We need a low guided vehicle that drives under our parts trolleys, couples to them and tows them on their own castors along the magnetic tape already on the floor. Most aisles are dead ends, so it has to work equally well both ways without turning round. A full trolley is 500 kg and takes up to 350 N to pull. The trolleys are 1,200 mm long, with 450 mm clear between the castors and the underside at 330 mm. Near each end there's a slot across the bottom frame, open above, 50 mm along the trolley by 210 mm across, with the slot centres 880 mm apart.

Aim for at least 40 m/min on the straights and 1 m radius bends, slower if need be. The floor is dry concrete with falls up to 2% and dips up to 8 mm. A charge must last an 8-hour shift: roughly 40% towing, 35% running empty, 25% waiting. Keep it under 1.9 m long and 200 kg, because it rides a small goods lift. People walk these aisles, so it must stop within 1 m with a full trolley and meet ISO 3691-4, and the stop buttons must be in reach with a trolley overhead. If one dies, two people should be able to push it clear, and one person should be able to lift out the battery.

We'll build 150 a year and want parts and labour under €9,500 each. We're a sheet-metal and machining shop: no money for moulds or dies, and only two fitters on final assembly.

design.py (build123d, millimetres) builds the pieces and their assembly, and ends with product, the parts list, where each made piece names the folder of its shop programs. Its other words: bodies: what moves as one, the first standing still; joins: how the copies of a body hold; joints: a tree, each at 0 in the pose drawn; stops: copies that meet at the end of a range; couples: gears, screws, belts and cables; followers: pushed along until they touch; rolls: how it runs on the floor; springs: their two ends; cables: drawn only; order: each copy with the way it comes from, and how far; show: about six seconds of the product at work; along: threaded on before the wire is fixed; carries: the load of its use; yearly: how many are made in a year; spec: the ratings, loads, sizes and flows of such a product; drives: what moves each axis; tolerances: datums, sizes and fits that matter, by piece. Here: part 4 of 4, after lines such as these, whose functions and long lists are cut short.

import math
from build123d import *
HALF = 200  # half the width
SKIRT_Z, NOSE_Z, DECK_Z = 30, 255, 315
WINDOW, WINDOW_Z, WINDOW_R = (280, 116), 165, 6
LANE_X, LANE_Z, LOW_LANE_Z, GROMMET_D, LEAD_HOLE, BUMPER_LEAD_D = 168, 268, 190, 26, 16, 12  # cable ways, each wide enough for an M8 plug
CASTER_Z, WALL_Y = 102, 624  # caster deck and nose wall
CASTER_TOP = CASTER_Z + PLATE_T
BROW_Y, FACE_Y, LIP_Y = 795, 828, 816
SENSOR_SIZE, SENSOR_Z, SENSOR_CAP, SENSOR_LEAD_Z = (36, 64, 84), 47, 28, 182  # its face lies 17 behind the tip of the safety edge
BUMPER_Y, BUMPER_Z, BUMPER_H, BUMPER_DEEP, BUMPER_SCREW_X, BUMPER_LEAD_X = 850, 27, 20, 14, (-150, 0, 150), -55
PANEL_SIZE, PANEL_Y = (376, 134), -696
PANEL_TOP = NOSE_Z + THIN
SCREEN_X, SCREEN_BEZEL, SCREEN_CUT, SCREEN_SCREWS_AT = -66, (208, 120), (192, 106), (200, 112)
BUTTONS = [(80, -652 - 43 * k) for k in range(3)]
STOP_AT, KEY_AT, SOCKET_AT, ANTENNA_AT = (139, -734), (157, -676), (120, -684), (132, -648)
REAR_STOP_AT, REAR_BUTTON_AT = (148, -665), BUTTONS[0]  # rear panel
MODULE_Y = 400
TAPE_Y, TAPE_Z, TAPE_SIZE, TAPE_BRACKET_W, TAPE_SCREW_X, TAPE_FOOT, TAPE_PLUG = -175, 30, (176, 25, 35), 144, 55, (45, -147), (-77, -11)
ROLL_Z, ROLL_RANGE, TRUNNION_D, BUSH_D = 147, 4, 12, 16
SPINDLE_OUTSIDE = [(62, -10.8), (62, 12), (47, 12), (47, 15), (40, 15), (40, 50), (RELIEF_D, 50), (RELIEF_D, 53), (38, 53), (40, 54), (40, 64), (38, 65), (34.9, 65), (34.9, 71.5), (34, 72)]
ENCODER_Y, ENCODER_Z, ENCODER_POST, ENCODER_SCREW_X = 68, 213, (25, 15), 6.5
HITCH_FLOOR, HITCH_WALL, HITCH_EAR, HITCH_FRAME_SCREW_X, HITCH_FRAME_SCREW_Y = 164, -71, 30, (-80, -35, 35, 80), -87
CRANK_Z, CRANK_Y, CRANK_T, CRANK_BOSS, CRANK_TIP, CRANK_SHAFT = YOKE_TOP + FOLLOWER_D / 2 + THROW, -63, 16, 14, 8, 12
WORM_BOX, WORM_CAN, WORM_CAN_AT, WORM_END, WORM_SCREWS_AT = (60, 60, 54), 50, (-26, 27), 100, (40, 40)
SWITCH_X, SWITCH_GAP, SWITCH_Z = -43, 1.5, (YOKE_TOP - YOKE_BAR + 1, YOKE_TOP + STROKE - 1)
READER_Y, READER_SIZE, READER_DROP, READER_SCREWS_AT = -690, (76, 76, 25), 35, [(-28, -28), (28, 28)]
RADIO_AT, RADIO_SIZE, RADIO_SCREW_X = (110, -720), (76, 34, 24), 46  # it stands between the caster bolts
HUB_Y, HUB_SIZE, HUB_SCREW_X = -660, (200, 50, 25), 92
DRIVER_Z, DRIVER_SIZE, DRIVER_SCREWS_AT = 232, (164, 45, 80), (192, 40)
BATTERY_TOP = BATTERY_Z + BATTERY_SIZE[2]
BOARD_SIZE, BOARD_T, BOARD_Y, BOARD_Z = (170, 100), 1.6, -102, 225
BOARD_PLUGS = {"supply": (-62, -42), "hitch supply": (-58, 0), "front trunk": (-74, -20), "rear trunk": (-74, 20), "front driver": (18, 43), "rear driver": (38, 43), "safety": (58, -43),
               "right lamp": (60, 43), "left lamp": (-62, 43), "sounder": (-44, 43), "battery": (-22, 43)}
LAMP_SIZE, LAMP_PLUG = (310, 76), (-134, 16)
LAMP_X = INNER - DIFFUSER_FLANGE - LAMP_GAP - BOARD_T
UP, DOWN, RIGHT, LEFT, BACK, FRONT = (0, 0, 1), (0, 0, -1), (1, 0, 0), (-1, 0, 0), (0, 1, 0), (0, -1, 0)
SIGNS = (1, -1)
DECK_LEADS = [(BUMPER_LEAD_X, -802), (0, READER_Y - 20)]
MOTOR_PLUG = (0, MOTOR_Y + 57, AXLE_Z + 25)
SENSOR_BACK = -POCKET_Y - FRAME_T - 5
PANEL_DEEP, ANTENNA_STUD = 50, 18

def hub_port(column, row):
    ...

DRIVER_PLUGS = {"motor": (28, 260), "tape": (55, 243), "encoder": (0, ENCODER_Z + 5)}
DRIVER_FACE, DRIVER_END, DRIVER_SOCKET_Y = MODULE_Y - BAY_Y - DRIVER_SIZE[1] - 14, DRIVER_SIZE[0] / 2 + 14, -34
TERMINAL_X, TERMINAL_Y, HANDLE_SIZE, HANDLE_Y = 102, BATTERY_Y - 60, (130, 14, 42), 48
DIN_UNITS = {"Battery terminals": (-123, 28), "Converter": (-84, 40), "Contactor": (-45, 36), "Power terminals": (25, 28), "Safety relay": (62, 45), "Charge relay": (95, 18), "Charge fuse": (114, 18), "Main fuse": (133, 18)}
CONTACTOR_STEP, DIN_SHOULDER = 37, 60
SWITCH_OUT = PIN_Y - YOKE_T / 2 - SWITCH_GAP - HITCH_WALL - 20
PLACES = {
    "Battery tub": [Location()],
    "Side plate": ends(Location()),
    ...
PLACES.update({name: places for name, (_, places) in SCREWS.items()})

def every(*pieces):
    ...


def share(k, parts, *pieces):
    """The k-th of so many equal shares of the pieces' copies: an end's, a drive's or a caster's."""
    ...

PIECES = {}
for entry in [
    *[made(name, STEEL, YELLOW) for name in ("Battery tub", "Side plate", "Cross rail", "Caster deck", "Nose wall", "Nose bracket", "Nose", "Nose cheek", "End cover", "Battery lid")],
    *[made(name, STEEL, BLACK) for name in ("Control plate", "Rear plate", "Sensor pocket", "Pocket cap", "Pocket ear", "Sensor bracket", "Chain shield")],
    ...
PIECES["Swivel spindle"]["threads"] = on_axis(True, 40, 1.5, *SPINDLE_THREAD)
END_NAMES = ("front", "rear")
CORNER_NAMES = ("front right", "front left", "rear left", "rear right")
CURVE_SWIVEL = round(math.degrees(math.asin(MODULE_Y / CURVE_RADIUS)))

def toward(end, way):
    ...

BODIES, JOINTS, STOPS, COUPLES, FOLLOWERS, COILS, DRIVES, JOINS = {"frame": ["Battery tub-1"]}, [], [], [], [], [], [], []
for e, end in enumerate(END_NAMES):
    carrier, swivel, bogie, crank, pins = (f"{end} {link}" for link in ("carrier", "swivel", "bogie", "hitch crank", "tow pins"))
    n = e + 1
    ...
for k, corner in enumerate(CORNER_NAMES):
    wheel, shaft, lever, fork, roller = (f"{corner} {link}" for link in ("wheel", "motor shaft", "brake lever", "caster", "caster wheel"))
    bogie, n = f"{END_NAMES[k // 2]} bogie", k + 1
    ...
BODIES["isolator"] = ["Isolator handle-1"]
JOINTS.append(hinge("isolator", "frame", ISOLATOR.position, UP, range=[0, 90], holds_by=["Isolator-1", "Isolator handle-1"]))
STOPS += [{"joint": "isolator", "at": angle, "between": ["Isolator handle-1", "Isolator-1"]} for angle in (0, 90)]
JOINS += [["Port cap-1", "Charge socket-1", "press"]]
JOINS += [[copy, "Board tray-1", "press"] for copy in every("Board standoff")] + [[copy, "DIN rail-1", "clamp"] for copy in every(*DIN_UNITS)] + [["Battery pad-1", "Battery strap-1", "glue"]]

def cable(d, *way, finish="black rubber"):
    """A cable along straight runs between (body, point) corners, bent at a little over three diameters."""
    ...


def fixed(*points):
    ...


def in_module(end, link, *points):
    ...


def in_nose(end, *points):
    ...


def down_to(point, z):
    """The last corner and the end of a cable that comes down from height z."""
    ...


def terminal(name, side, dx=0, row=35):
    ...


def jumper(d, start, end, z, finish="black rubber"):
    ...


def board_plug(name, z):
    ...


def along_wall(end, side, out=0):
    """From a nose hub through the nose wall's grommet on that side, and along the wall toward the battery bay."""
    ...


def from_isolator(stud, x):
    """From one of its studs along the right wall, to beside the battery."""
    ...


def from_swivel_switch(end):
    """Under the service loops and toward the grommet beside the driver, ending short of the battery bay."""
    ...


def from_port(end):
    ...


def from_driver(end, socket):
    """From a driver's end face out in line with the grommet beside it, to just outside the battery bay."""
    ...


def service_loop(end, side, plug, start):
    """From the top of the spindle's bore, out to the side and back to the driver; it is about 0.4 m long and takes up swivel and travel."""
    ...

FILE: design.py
# Supply rails
#   Battery, 25.6 V: 18 A while it starts the full trolley, 37 A at rated torque, 74 A for two seconds. Its plus runs through plug,
#     time-lag fuse 40 A and the isolator on the rear panel to the battery terminals, its minus straight there; nothing but the fuse
#     lies ahead of the isolator. From there contactors 1 and 2 in series and the power terminals (all 6 mm2), then one 2 x 4 mm2 cable
#     to each motor driver (19 A a motor at peak). A shift is 40% towing at 240 W, 35% running empty at 135 W and 25% standing at
#     35 W; with the starts, 170 W.
#   Charging, 20 A, 4 mm2: socket, charge relay, 25 A fuse, battery terminals. The socket is dead until the charger's pilot
#     closes the relay, whose auxiliary contact then bars driving through the safety relay.
#   Logic, 24 V, 10 A: converter on the battery terminals, switched by the key's first contact (run and push). It feeds the control board
#     (1.3 A, fuse 3 A; from there lamps, sounder and both trunks), and the safety relay (0.4 A with the contactor coils), whose
#     contacts pass on the brakes' supply (1.2 A) and the hitch bridges' (6 A at most, fuse 6.3 A): 8.9 A in all.
# Loads
#   Each gearmotor with its brake, release switch and Hall encoder: one hybrid cable for 180 degrees a metre of twist, from its gland
#     through the bushed spindle and a service loop to its end's driver. Tape sensors and swivel encoder: inputs of that driver.
#   Each driver: a CAN cable to the control board, and a stop cable from the safety relay with quick stop, safe torque off,
#     brake release and the brakes' supply.
#   Hitch motors (1.5 A, limited to 3 A): the two bridges on the control board, through trunk and hub. Their angle sensors, pin
#     switches, obstacle sensors with their field select lines, buttons, pendant socket, screen, radio and tag reader: hub, trunk, board.
# Safety relay
#   20 inputs. Through hubs and stop cables: stop buttons (4), safety edges (4), stop fields (2), reset button (1), the pendant's enabling
#     switch (2). By cables of their own: the key's second contact (push, 1), swivel switches (2), the contactors' mirror contacts (1),
#     charge relay (1), and FWD and REV from the board's 24 V high-side outputs (2).
#   6 outputs: quick stop (the board reads it as SAFE), safe torque off (2), contactors (2), brake release (the board reads it as PUSH).
# Stops
#   A stop field, a stop button or a swivel switch starts a ramped stop (SS1): the drivers slow at 0.6 m/s2 and go on steering, which
#     from 0.77 m/s takes 1.3 s and 0.5 m, with 100 N at a tyre and 300 N on the pins. After 1.5 s the relay takes torque off and
#     opens the brakes' supply, whatever the motors feed back. The stop field reaches 0.8 m at full speed.
#   An edge, or loss of supply, takes torque off and closes the brakes at once: 0.4 m with the full trolley, and the wheels don't lock.
#   A stop button or an edge drops both contactors and the hitch supply with the torque, and holds until it is reset; so does a swivel switch.
#   Only the leading sensor's field is armed, by the two opposed direction lines; if they are alike there is no torque. Driving resumes
#     when the field is clear. The board picks the field by tag: trolley width, curve, vehicle width for docking, or short at a station.
#   After a reset, and while its enabling switch is held, the pendant may creep at 0.1 m/s away from a pressed edge, or with the pins
#     down turn a module back into its steering range.
#   With the key at push the relay keeps torque off and the contactors open, closes the brakes' supply and sets the drivers' brake release;
#     a stop button still closes the brakes. With a flat battery the levers on the motors release them.
RED, BLUE, GREY, ORANGE, PURPLE = "red plastic", "blue plastic", "grey plastic", "orange plastic", "purple plastic"
CABLES = []
for e in range(2):
    for s in SIGNS:
        top, plug = ROLL_Z + SPINDLE_OUTSIDE[-1][1], (s * TAPE_PLUG[0], s * (TAPE_Y + TAPE_PLUG[1]))
        CABLES += [
            cable(8, *in_module(e, "bogie", (0, s * MOTOR_PLUG[1], MOTOR_PLUG[2]), (0, -5 * s, MOTOR_PLUG[2])), *in_module(e, "swivel", (0, -5 * s, top)), *service_loop(e, -s, "motor", (0, -5 * s)), finish=ORANGE),
            cable(5, *in_module(e, "bogie", (*plug, TAPE_Z + TAPE_SIZE[2] + 12), (*plug, 106), (plug[0], -48 * s, 106), (-45 * s, 0, 106), (-8.5 * s, 0, 106)),
                  *in_module(e, "swivel", (-8.5 * s, 0, top)), *service_loop(e, -s, "tape", (-8.5 * s, 0))),
        ]
    wall, turn_y, encoder_z, can = MODULE_Y - 590, HUB_Y + 11, DRIVER_PLUGS["encoder"][1], (HITCH_WALL - WORM_CAN_AT[1], CRANK_Z + WORM_CAN_AT[0])
    CABLES += [
        cable(4, *in_module(e, "carrier", (0, ENCODER_Y + 8, encoder_z), (0, 90, encoder_z)), *in_module(e, "", (35, 124, encoder_z), (0, 158, encoder_z), (0, DRIVER_FACE, encoder_z))),
        cable(5, *in_module(e, "", (WORM_END, *can), (WORM_END + 18, *can), (WORM_END + 18, -165, 225), (4, -175, LOW_LANE_Z + 14), (4, wall - 16, LOW_LANE_Z + 4)),
              *in_nose(e, (4, turn_y, LOW_LANE_Z + 4), *down_to(hub_port(5, 1), LOW_LANE_Z + 4))),
        cable(4, *in_module(e, "", (0, HITCH_WALL - WORM_BOX[2] - 10, CRANK_Z), (0, -152, CRANK_Z), (-2, -160, LOW_LANE_Z - 4), (4, wall - 20, LOW_LANE_Z - 4)), *in_nose(e, (4, turn_y + 10, LOW_LANE_Z - 4), *down_to(hub_port(4, 1), LOW_LANE_Z - 4)), finish=GREY),
        *[cable(4, *in_module(e, "", (SWITCH_X, HITCH_WALL - 28 + SWITCH_OUT, z), (SWITCH_X, -135, z), (-4, wall - 10, LOW_LANE_Z + dz)), *in_nose(e, (-4, turn_y, LOW_LANE_Z + dz), *down_to(hub_port(column, 1), LOW_LANE_Z + dz)), finish=GREY)
          for z, dz, column in zip(SWITCH_Z, (-4, 4), (1, 0))],
        cable(4, *in_nose(e, (0, SENSOR_BACK - 8, SENSOR_Z + SENSOR_SIZE[2] + 10), (0, SENSOR_BACK - 8, SENSOR_LEAD_Z), (0, -735, SENSOR_LEAD_Z), *down_to(hub_port(2, 0), SENSOR_LEAD_Z))),
        cable(4, *in_nose(e, (BUMPER_LEAD_X, -LIP_Y - 7, BUMPER_Z), (*DECK_LEADS[0], BUMPER_Z), (*DECK_LEADS[0], 170), *down_to(hub_port(1, 0), 170))),
        jumper(4, toward(e, (*(STOP_AT, REAR_STOP_AT)[e], PANEL_TOP - PANEL_DEEP)), toward(e, hub_port(6, 0)), 166, RED),
        cable(4, *in_nose(e, (*BUTTONS[0], PANEL_TOP - PANEL_DEEP), hub_port(6, 1)), finish=GREY),
        cable(9, *along_wall(e, -1), *fixed((-LANE_X - 4 * e, BOARD_Y + BOARD_PLUGS[f"{END_NAMES[e]} trunk"][1], LANE_Z), *board_plug(f"{END_NAMES[e]} trunk", LANE_Z)), finish=GREY),
    ]
CABLES += [
    cable(6, *along_wall(0, 1), *fixed((LANE_X + 5, -92, LANE_Z), (LANE_X + 5, -92, 200), *down_to(terminal("Safety relay", -1, 18), 200)), finish=RED),
    cable(6, *along_wall(1, 1, 7), *fixed((LANE_X + 7, -30, LANE_Z), (LANE_X + 4, -72, LANE_Z), (LANE_X + 4, -72, 190), *down_to(terminal("Safety relay", 1, 10), 190)), finish=RED),
    jumper(4, (SCREEN_X - 12, PANEL_Y - 10, PANEL_TOP - 42), hub_port(0, 0), 180, GREY),
    jumper(4, (0, READER_Y - 20, CASTER_Z - READER_DROP + 18), hub_port(3, 0), 166, GREY),
    *[jumper(4, (*point, PANEL_TOP - PANEL_DEEP), hub_port(*port), z, GREY) for point, port, z in (
        (BUTTONS[1], (5, 0), 186), (BUTTONS[2], (4, 0), 178), (SOCKET_AT, (3, 1), 180))],
    jumper(3, (*ANTENNA_AT, PANEL_TOP - ANTENNA_STUD), (RADIO_AT[0] + 20, RADIO_AT[1], CASTER_TOP + RADIO_SIZE[2] + 10), 160),
    jumper(4, (RADIO_AT[0] - 20, RADIO_AT[1], CASTER_TOP + RADIO_SIZE[2] + 10), hub_port(2, 1), 163, GREY),
    cable(4, *fixed((*KEY_AT, PANEL_TOP - PANEL_DEEP), (*KEY_AT, LOW_LANE_Z - 5), (LANE_X - 5, -645, LOW_LANE_Z - 5), (LANE_X - 5, -572, LOW_LANE_Z - 5), (LANE_X - 9, -572, LANE_Z + 7), (LANE_X, -500, LANE_Z + 7),
                    (LANE_X, -148, LANE_Z + 7), (142, -148, LANE_Z + 7), (142, -148, 168), *down_to(terminal("Converter", -1, 6), 168)), finish=GREY),
    cable(4, *fixed((KEY_AT[0] + 5, KEY_AT[1], PANEL_TOP - PANEL_DEEP), (KEY_AT[0] + 5, KEY_AT[1] + 8, LOW_LANE_Z - 17), (LANE_X + 5, -640, LOW_LANE_Z - 5), (LANE_X + 7, -585, LOW_LANE_Z - 5),
                    (LANE_X + 7, -585, LANE_Z - 6), (LANE_X + 3, -300, LANE_Z - 6.5), (LANE_X + 3, -140, LANE_Z - 6.5), (130, -140, LANE_Z - 6.5), (130, -140, 208), *down_to(terminal("Safety relay", -1, 13, 27), 204)), finish=GREY),
    cable(4, *from_swivel_switch(0), *fixed((-LANE_X - 6, -130, DRIVER_Z), (-150, -112, 200), (20, -112, 200), *down_to(terminal("Safety relay", -1, 5, 27), 200)), finish=GREY),
    cable(4, *from_swivel_switch(1), *fixed((LANE_X + 6, -55, DRIVER_Z), (150, -63, 205), *down_to(terminal("Safety relay", 1, 2, 27), 205)), finish=GREY),
    cable(9, *from_port(0), *fixed((LANE_X - 5, -300, LANE_Z), (LANE_X - 5, -110, LANE_Z), (LANE_X - 10, -110, 190), *down_to(terminal("Charge relay", -1, 2), 190))),
    jumper(4.5, terminal("Charge relay", 1, -4), terminal("Charge fuse", -1), 128, RED),
    jumper(4.5, terminal("Charge fuse", 1), terminal("Battery terminals", -1, -4), 162, RED),
    jumper(4.5, terminal("Charge relay", 1, 4), terminal("Power terminals", -1, 11), 134, BLUE),
    jumper(3, terminal("Charge relay", -1, -6), terminal("Safety relay", 1, 19), 122, GREY),
    cable(4, *from_port(1), *fixed((5 - LANE_X, 300, LANE_Z), (5 - LANE_X, -20, LANE_Z), *board_plug("sounder", LANE_Z + 10)), finish=GREY),
    cable(5.5, *fixed((TERMINAL_X - 8, TERMINAL_Y - 12, BATTERY_TOP + 8), (TERMINAL_X - 8, -22, BATTERY_TOP + 8), (TERMINAL_X - 8, -22, 205), (-113, -22, 205), *down_to(terminal("Battery terminals", 1, 10), 150)), finish=BLUE),
    cable(5.5, *fixed((TERMINAL_X + 8, TERMINAL_Y - 12, BATTERY_TOP + 8), (TERMINAL_X + 8, -22, BATTERY_TOP + 8), (TERMINAL_X + 8, -22, 190), *down_to(terminal("Main fuse", 1), 130)), finish=RED),
    cable(6, *from_isolator(0, LANE_X - 6.5), *fixed((146, -8, LANE_Z), (152, -8, 125), (152, -95, 125), *down_to(terminal("Main fuse", -1), 125)), finish=RED),
    cable(6, *from_isolator(1, LANE_X), *fixed((LANE_X - 10, -18, LANE_Z), (LANE_X - 10, -18, 140), (-100, -18, 140), *down_to(terminal("Battery terminals", 1, -10), 140)), finish=RED),
    jumper(5.5, terminal("Battery terminals", -1, -11), terminal("Contactor", 1, -10), 138, RED),
    jumper(5.5, terminal("Contactor", -1, -10), terminal("Contactor", 1, CONTACTOR_STEP - 10), 130, RED),
    jumper(5.5, terminal("Contactor", -1, CONTACTOR_STEP - 12), terminal("Power terminals", -1, -8), 122, RED),
    jumper(5.5, terminal("Battery terminals", -1, 11), terminal("Power terminals", 1, -11), 146, BLUE),
    jumper(5, terminal("Battery terminals", -1, 4), terminal("Converter", -1, -2), 154),
    jumper(5, terminal("Converter", 1, 12), terminal("Safety relay", -1, -11), 154),
    jumper(4, terminal("Safety relay", -1, 2), terminal("Contactor", 1, CONTACTOR_STEP + 10), 121, GREY),
    jumper(4, terminal("Safety relay", -1, -4), terminal("Contactor", 1, 12), 124, GREY),
    cable(5, *fixed(*down_to(terminal("Safety relay", -1, 8), 150)[::-1], (102, -140, 190), (102, -140, 262), *board_plug("safety", 262)), finish=GREY),
    cable(5, *fixed(*down_to(terminal("Safety relay", 1, -5), 150)[::-1], (57, -34, 190), (57, -34, 298), *board_plug("hitch supply", 298))),
    cable(5, *fixed(*down_to(terminal("Converter", 1), 130)[::-1], (DIN_UNITS["Converter"][0], -34, 165), (DIN_UNITS["Converter"][0], -34, 292), *board_plug("supply", 292))),
    cable(4, *fixed((-TERMINAL_X, TERMINAL_Y - 12, BATTERY_TOP + 7), (-TERMINAL_X, -24, BATTERY_TOP + 7), (-40, -24, BATTERY_TOP + 7), *board_plug("battery", BATTERY_TOP + 7)), finish=GREY),
    # Leads to the rear run along the walls, and leave the battery's way up free.
    cable(9, *from_driver(0, "power"), *fixed((LANE_X, -128, DRIVER_Z), (LANE_X, -128, 150), (100, -88, 142), *down_to(terminal("Power terminals", 1, 9), 142))),
    cable(9, *from_driver(1, "power"), *fixed((-LANE_X, -32, DRIVER_Z), (-LANE_X, -32, 160), (-10, -32, 160), *down_to(terminal("Power terminals", 1, -2), 160))),
    cable(5, *from_driver(0, "CAN"), *fixed((-LANE_X, -143, DRIVER_Z + 4), (-110, -143, DRIVER_Z + 4), (-110, -143, 284), *board_plug("front driver", 284)), finish=PURPLE),
    cable(5, *from_driver(1, "CAN"), *fixed((LANE_X, -42, DRIVER_Z + 4), (125, -42, DRIVER_Z + 4), (125, -42, 280), (70, -42, 280), *board_plug("rear driver", 280)), finish=PURPLE),
    cable(5, *from_driver(0, "stop"), *fixed((-LANE_X, -143, DRIVER_Z - 4), (-LANE_X, -143, 190), (10, -143, 190), *down_to(terminal("Safety relay", -1, -18), 190)), finish=RED),
    cable(5, *from_driver(1, "stop"), *fixed((LANE_X, -30, DRIVER_Z - 4), (LANE_X, -30, 172), (70, -30, 172), *down_to(terminal("Safety relay", 1, -14), 172)), finish=RED),
    cable(4, *fixed((LAMP_X - 5, LAMP_PLUG[0], WINDOW_Z + LAMP_PLUG[1]), (138, LAMP_PLUG[0], WINDOW_Z + LAMP_PLUG[1]), (138, LAMP_PLUG[0], 290), *board_plug("right lamp", 290)), finish=GREY),
    cable(4, *fixed((5 - LAMP_X, -LAMP_PLUG[0], WINDOW_Z + LAMP_PLUG[1]), (-160, -LAMP_PLUG[0], WINDOW_Z + LAMP_PLUG[1]), (-160, 0, WINDOW_Z + LAMP_PLUG[1]), (-135, -52, 215), (-135, -52, 286), *board_plug("left lamp", 286)), finish=GREY),
]


def put(copies, way=UP, travel=60, end=0):
    return {"put": list(copies), "from": toward(end, way), "travel": travel}


def lead(copies, end, *moves):
    return {"put": list(copies), "path": [toward(end, move) for move in moves]}


def driven(name, k=0, parts=1, travel=40):
    """Screws, nuts and plugs go in along their own axes."""
    ways = {}
    for copy in share(k, parts, name):
        ways.setdefault(tuple(round(v, 4) + 0.0 for v in PLACES[name][int(copy.rpartition("-")[2]) - 1].z_axis.direction), []).append(copy)
    return [put(copies, way, travel) for way, copies in ways.items()]


def group(name, *steps):
    return {"group": name, "steps": [s for step in steps for s in (step if isinstance(step, list) else [step])]}


def drive_steps(k):
    """A wheel and its motor, with the chain laid round both sprockets."""
    turn, one = (k + k // 2) % 2, lambda *pieces: share(k, 4, *pieces)
    inner, outer = zip(one("Wheel bearing inner"), one("Wheel bearing outer"))
    wheel, motor, guard, bracket = (f"{CORNER_NAMES[k]} {part}" for part in ("wheel", "motor", "guard", "sensor bracket"))
    # The chain is closed with a connecting link
    return [
        group(wheel, put(one("Wheel hub")), put(one("Tyre", "Tyre band"), RIGHT, 50, turn), put(inner, LEFT, 40, turn), put(one("Wheel spacer"), RIGHT, 40, turn), put(outer, RIGHT, 40, turn),
              put(one("Wheel sprocket"), LEFT, 30, turn), driven("Sprocket screw", k, 4)),
        put([f"@{wheel}"], RIGHT, 70, turn), put([f"End washer-{k + 1}"], RIGHT, 30, turn), *driven("Axle screw", k, 4),
        group(motor, put(one("Gearmotor", "Gearmotor shaft", "Brake lever")), put(one("Motor mount"), RIGHT, 50, turn), driven("Motor screw", k, 4), put(one("Motor sprocket"), RIGHT, 30, turn), driven("Sprocket set screw", k, 4)),
        put([f"@{motor}"], DOWN, 120), {"put": one("Chain"), "in_place": "wound"}, put(one("Mount washer"), UP, 20), *driven("Mount screw", k, 4), *driven("Jack screw", k, 4, 120),
        group(guard, put(one("Chain guard")), put(one("Guard end"), FRONT, 20, turn)), put([f"@{guard}"], FRONT, 230, turn), *driven("Guard screw", k, 4),
        group(bracket, put(one("Tape sensor bracket")), driven("Bracket clinch nut", k, 4, 10)), put([f"@{bracket}"], FRONT, 50, turn), *driven("Tape bracket screw", k, 4), put(one("Tape sensor"), FRONT, 30, turn), *driven("Tape sensor screw", k, 4),
    ]


def lined(k, housing, bush):
    """A housing with a bush pressed in from each end."""
    lower, upper = share(k, 4, bush)
    return group(f"{housing.lower()} {k + 1}", put([f"{housing}-{k + 1}"]), put([lower], DOWN, 50), put([upper], UP, 50))


def module_steps(e):
    end, own = END_NAMES[e], lambda *pieces: share(e, 2, *pieces)
    lower, upper = zip(own("Swivel bearing inner"), own("Swivel bearing outer"))
    sides = [(2 * e + k, (e + k) % 2) for k in range(2)]
    # Lugs and seats go onto their shafts first, which lines them up; they are then screwed to the base plate, and reamed and dowelled with it.
    return [
        put(own("Motor driver"), UP, 120), *driven("Driver screw", e, 2, 120),
        group(f"{end} module",
              put(own("Base plate")),
              group(f"{end} pivot", put(own("Swivel spindle")), driven("Spindle bush", e, 2, 20),
                    *[[group(f"lug {k + 1}", put([f"Roll lug-{k + 1}"]), put([f"Roll bush-{k + 1}"], BACK, 30, turn)), put([f"@lug {k + 1}"], FRONT, 30, turn)] for k, turn in sides], driven("Trunnion screw", e, 2)),
              put([f"@{end} pivot"], UP, 40), driven("Lug screw", e, 2), driven("Lug dowel", e, 2),
              group(f"{end} axle", put(own("Axle")),
                    *[[group(f"seat {k + 1}", put([f"Axle seat-{k + 1}"]), put([f"Chain shield-{k + 1}"], LEFT, 50, turn), driven("Shield screw", k, 4)), put([f"@seat {k + 1}"], RIGHT, 80, turn)] for k, turn in sides]),
              put([f"@{end} axle"], DOWN, 30), driven("Seat screw", e, 2), driven("Seat dowel", e, 2), driven("Axle set screw", e, 2),
              *[drive_steps(k) for k, _ in sides],
              group(f"{end} carrier",
                    put(own("Swivel housing")), put(lower, DOWN, 30), put(own("Swivel spacer")[:1], UP, 30), put(upper, UP, 30), put(own("Carrier"), UP, 40), driven("Housing screw", e, 2),
                    put(own("Stop post"), UP, 30), driven("Swivel stop screw", e, 2), put(own("Suspension post"), UP, 40), put(share(2 + e, 4, "End washer"), DOWN, 20), driven("Post screw", e, 2)),
              put([f"@{end} carrier"], UP, 100), put(own("Swivel spacer")[1:], UP, 40), put(own("Stop finger"), UP, 40), put(own("Locknut"), UP, 30), put(own("Encoder ring"), UP, 30),
              put(own("Encoder post"), UP, 50), put(own("Swivel switch"), UP, 30), put(own("Encoder head"), UP, 30), driven("Encoder screw", e, 2, 60), put(own("Suspension spring"), UP, 130),
              group(f"{end} guides", put(own("Guide plate")), *[[lined(k, "Guide housing", "Ball bush"), put([f"@guide housing {k + 1}"], DOWN, 30)] for k, _ in sides], driven("Guide housing screw", e, 2)),
              put([f"@{end} guides"], UP, 120), driven("Droop screw", e, 2, 130)),
        put([f"@{end} module"], DOWN, 300), *driven("Guide plate screw", e, 2),
        group(f"{end} hitch",
              put(own("Hitch plate")), *[[lined(k, "Pin bush", "Pin liner"), put([f"@pin bush {k + 1}"], UP, 90)] for k, _ in sides], driven("Bush screw", e, 2), put(own("Tow pin"), UP, 160), put(own("Wiper"), UP, 20),
              put(own("Pin buffer"), DOWN, 40), group(f"{end} yoke", put(own("Yoke")), put(own("Yoke foot"), DOWN, 20)), put([f"@{end} yoke"], DOWN, 70), put(own("Circlip"), DOWN, 30),
              group(f"{end} hitch drive",
                    put(own("Hitch frame")), put(own("Hitch motor", "Hitch motor shaft"), FRONT, 40, e), driven("Hitch motor screw", e, 2),
                    group(f"{end} crank", put(own("Crank")), put(own("Cam follower"), BACK, 20, e)), put([f"@{end} crank"], BACK, 40, e), driven("Crank set screw", e, 2, 60),
                    put(own("Pin switch"), FRONT, 40, e), driven("Switch nut", e, 2)),
              put([f"@{end} hitch drive"], FRONT, 170, e), driven("Hitch frame screw", e, 2),
              put(own("Pin spring"), DOWN, 150), put(own("Spring guide"), DOWN, 90), put(own("Spring cap"), DOWN, 20), driven("Spring cap screw", e, 2)),
        put([f"@{end} hitch"], UP, 170), *driven("Hitch screw", e, 2),
    ]


def nose_steps(e):
    end, own = END_NAMES[e], lambda *pieces: share(e, 2, *pieces)
    devices = own("Start button") + ([] if e else every("Hold button", "Reset button", "Key switch", "Pendant socket", "Antenna"))
    return [
        group(f"{end} sensor", put(own("Sensor pocket")), put(own("Pocket cap"), FRONT, 60, e), put(own("Pocket ear"), BACK, 30, e), put(own("Pocket grommet"), BACK, 15, e),
              group(f"{end} sensor bracket", put(own("Sensor bracket")), put(own("Obstacle sensor", "Sensor window"), FRONT, 70, e), driven("Sensor screw", e, 2)),
              put([f"@{end} sensor bracket"], FRONT, 70, e), driven("Sensor bracket screw", e, 2)),
        put([f"@{end} sensor"], FRONT, 90, e), *driven("Pocket screw", e, 2),
        group(f"{end} nose", put(own("Nose")), put(own("Nose cheek"), BACK, 220, e), driven("Clinch nut", e, 2, 10), put(own("Bumper rail"), FRONT, 20, e), driven("Bumper screw", e, 2), driven("Bumper nut", e, 2, 20),
              put(own("Safety edge"), FRONT, 20, e), put(own("Bumper lead bush"), BACK, 15, e)),
        put([f"@{end} nose"], FRONT, 240, e), *driven("Nose screw", e, 2),
        group(f"{end} panel", put([("Control plate-1", "Rear plate-1")[e]]), put(devices, UP, 60), put(own("Stop collar"), UP, 20), put(own("Emergency stop button"), UP, 70),
              put(every("Button nut")[5:] if e else every("Button nut")[:5] + every("Socket nut"), DOWN, 60),
              [put(every("Isolator", "Isolator handle"), UP, 70), *driven("Isolator screw"), *driven("Isolator nut")] if e else [put(every("Touch screen", "Display"), UP, 50), *driven("Screen screw")]),
        put([f"@{end} panel"], UP, 70), *driven("Panel screw", e, 2),
        put(own("End cover"), UP, 70), put(own("Wear plate"), UP, 20), *driven("Wear plate screw", e, 2),
    ]


ORDER = [put(every("Battery tub")), put(["Side plate-1"], RIGHT), put(["Side plate-2"], LEFT), put(every("Cross rail"), DOWN, 280), put(every("Caster deck"), DOWN, 90), put(every("Nose wall"), UP, 160)]
ORDER += [put(share(e, 2, "Nose bracket"), FRONT, 40, e) for e in range(2)]
for e in range(2):
    own = lambda *pieces: share(e, 2, *pieces)
    ORDER += [put(own("Lamp stud"), RIGHT, 30, e), put([("Charge socket-1", "Sounder-1")[e]], RIGHT, 50, e), *driven("Port nut", e, 2), put(own("Grommet"), FRONT, 15, e),
              put(own("Deck grommet"), DOWN, 15), put(own("Sensor hub"), UP, 160), *driven("Hub screw", e, 2)]
ORDER += [put(every("Port cap"), RIGHT, 20), put(every("Radio"), UP, 160), *driven("Radio screw"), put(every("Cable tie"), DOWN, 260), *driven("Tie screw")]
ORDER += [*[put(share(k, 4, "Caster plate", "Caster fork", "Caster wheel"), DOWN, 110) for k in range(4)], *driven("Caster bolt"), put(every("Reader spacer"), DOWN, 90), put(every("Tag reader"), DOWN, 70), *driven("Reader screw", travel=80)]
ORDER += module_steps(0) + module_steps(1)
for e in range(2):
    own = lambda *pieces: share(e, 2, *pieces)
    ORDER += [lead(own(piece), e, (-100, 0, 0), (0, 0, 240)) for piece in ("Diffuser", "Lamp spacer", "Lamp board", "Lamp nut")]
ORDER += [
    group("switchgear", put(every("DIN rail")), *[put([copy], RIGHT, 300) for copy in every(*DIN_UNITS)]), put(["@switchgear"], UP, 300), *driven("DIN rail screw"),
    group("board tray", put(every("Board tray")), put(every("Board standoff"), DOWN, 20)), lead(["@board tray"], 0, (0, 20, 0), (0, 0, 150)), lead(every("Board tray screw"), 0, (0, 160, 0), (0, 0, 150)),
    put(every("Control board"), UP, 100), *driven("Board screw"),
    put(every("Battery tray"), UP, 300), put(every("Battery"), UP, 300), group("strap", put(every("Battery strap")), put(every("Battery pad"), BACK, 50)), put(["@strap"], UP, 300), *driven("Strap screw"),
    *nose_steps(0), *nose_steps(1),
    group("lid", put(every("Battery lid")), put(every("Flush pull"), UP, 30)), put(["@lid"], UP, 30), *driven("Cover screw"),
]

product = {
    "name": "Two-way tunnel towing AGV",
    "yearly": 150,
    "pieces": PIECES,
    "bodies": BODIES,
    "joins": JOINS,
    "joints": JOINTS,
    "stops": STOPS,
    "couples": COUPLES,
    "followers": FOLLOWERS,
    "springs": COILS,
    "drives": DRIVES,
    "rolls": {"along": list(FRONT), "wheels": [[f"{corner} {link}", f"{piece}-{k + 1}"] for link, piece in (("wheel", "Tyre"), ("caster wheel", "Caster wheel")) for k, corner in enumerate(CORNER_NAMES)]},
    "cables": CABLES,
    "order": ORDER,
    "tolerances": {"together": [["Base plate", "Axle seat"], ["Base plate", "Roll lug"]]},  # dowel holes are reamed through both, with the shaft in place
    # drawbar pull for a 500 kg trolley, and its push in a stop on the brakes
    "carries": [{"on": every("Tow pin")[:2], "newtons": 350, "way": list(BACK)}, {"on": every("Tow pin")[:2], "newtons": 430, "way": list(FRONT)}],
    "show": [
        {"move": {"roll": 400}, "seconds": 0.8},
        {"move": {"front hitch crank": 180, "rear hitch crank": 180}, "light": True, "seconds": 2},
        {"move": {"roll": 800}, "seconds": 0.8},
        {"move": {"roll": 900, "front swivel": CURVE_SWIVEL, "rear swivel": -CURVE_SWIVEL}, "seconds": 0.7},
        {"move": {"roll": 1000, "front swivel": 0, "rear swivel": 0}, "seconds": 0.7},
        {"move": {"front hitch crank": 0, "rear hitch crank": 0}, "seconds": 2},
    ],
    "spec": {"size": [2 * BUMPER_Y, 2 * HALF, DECK_Z], "grams": 169000, "volts": 25.6, "watts": 170, "run_hours": 8},
}
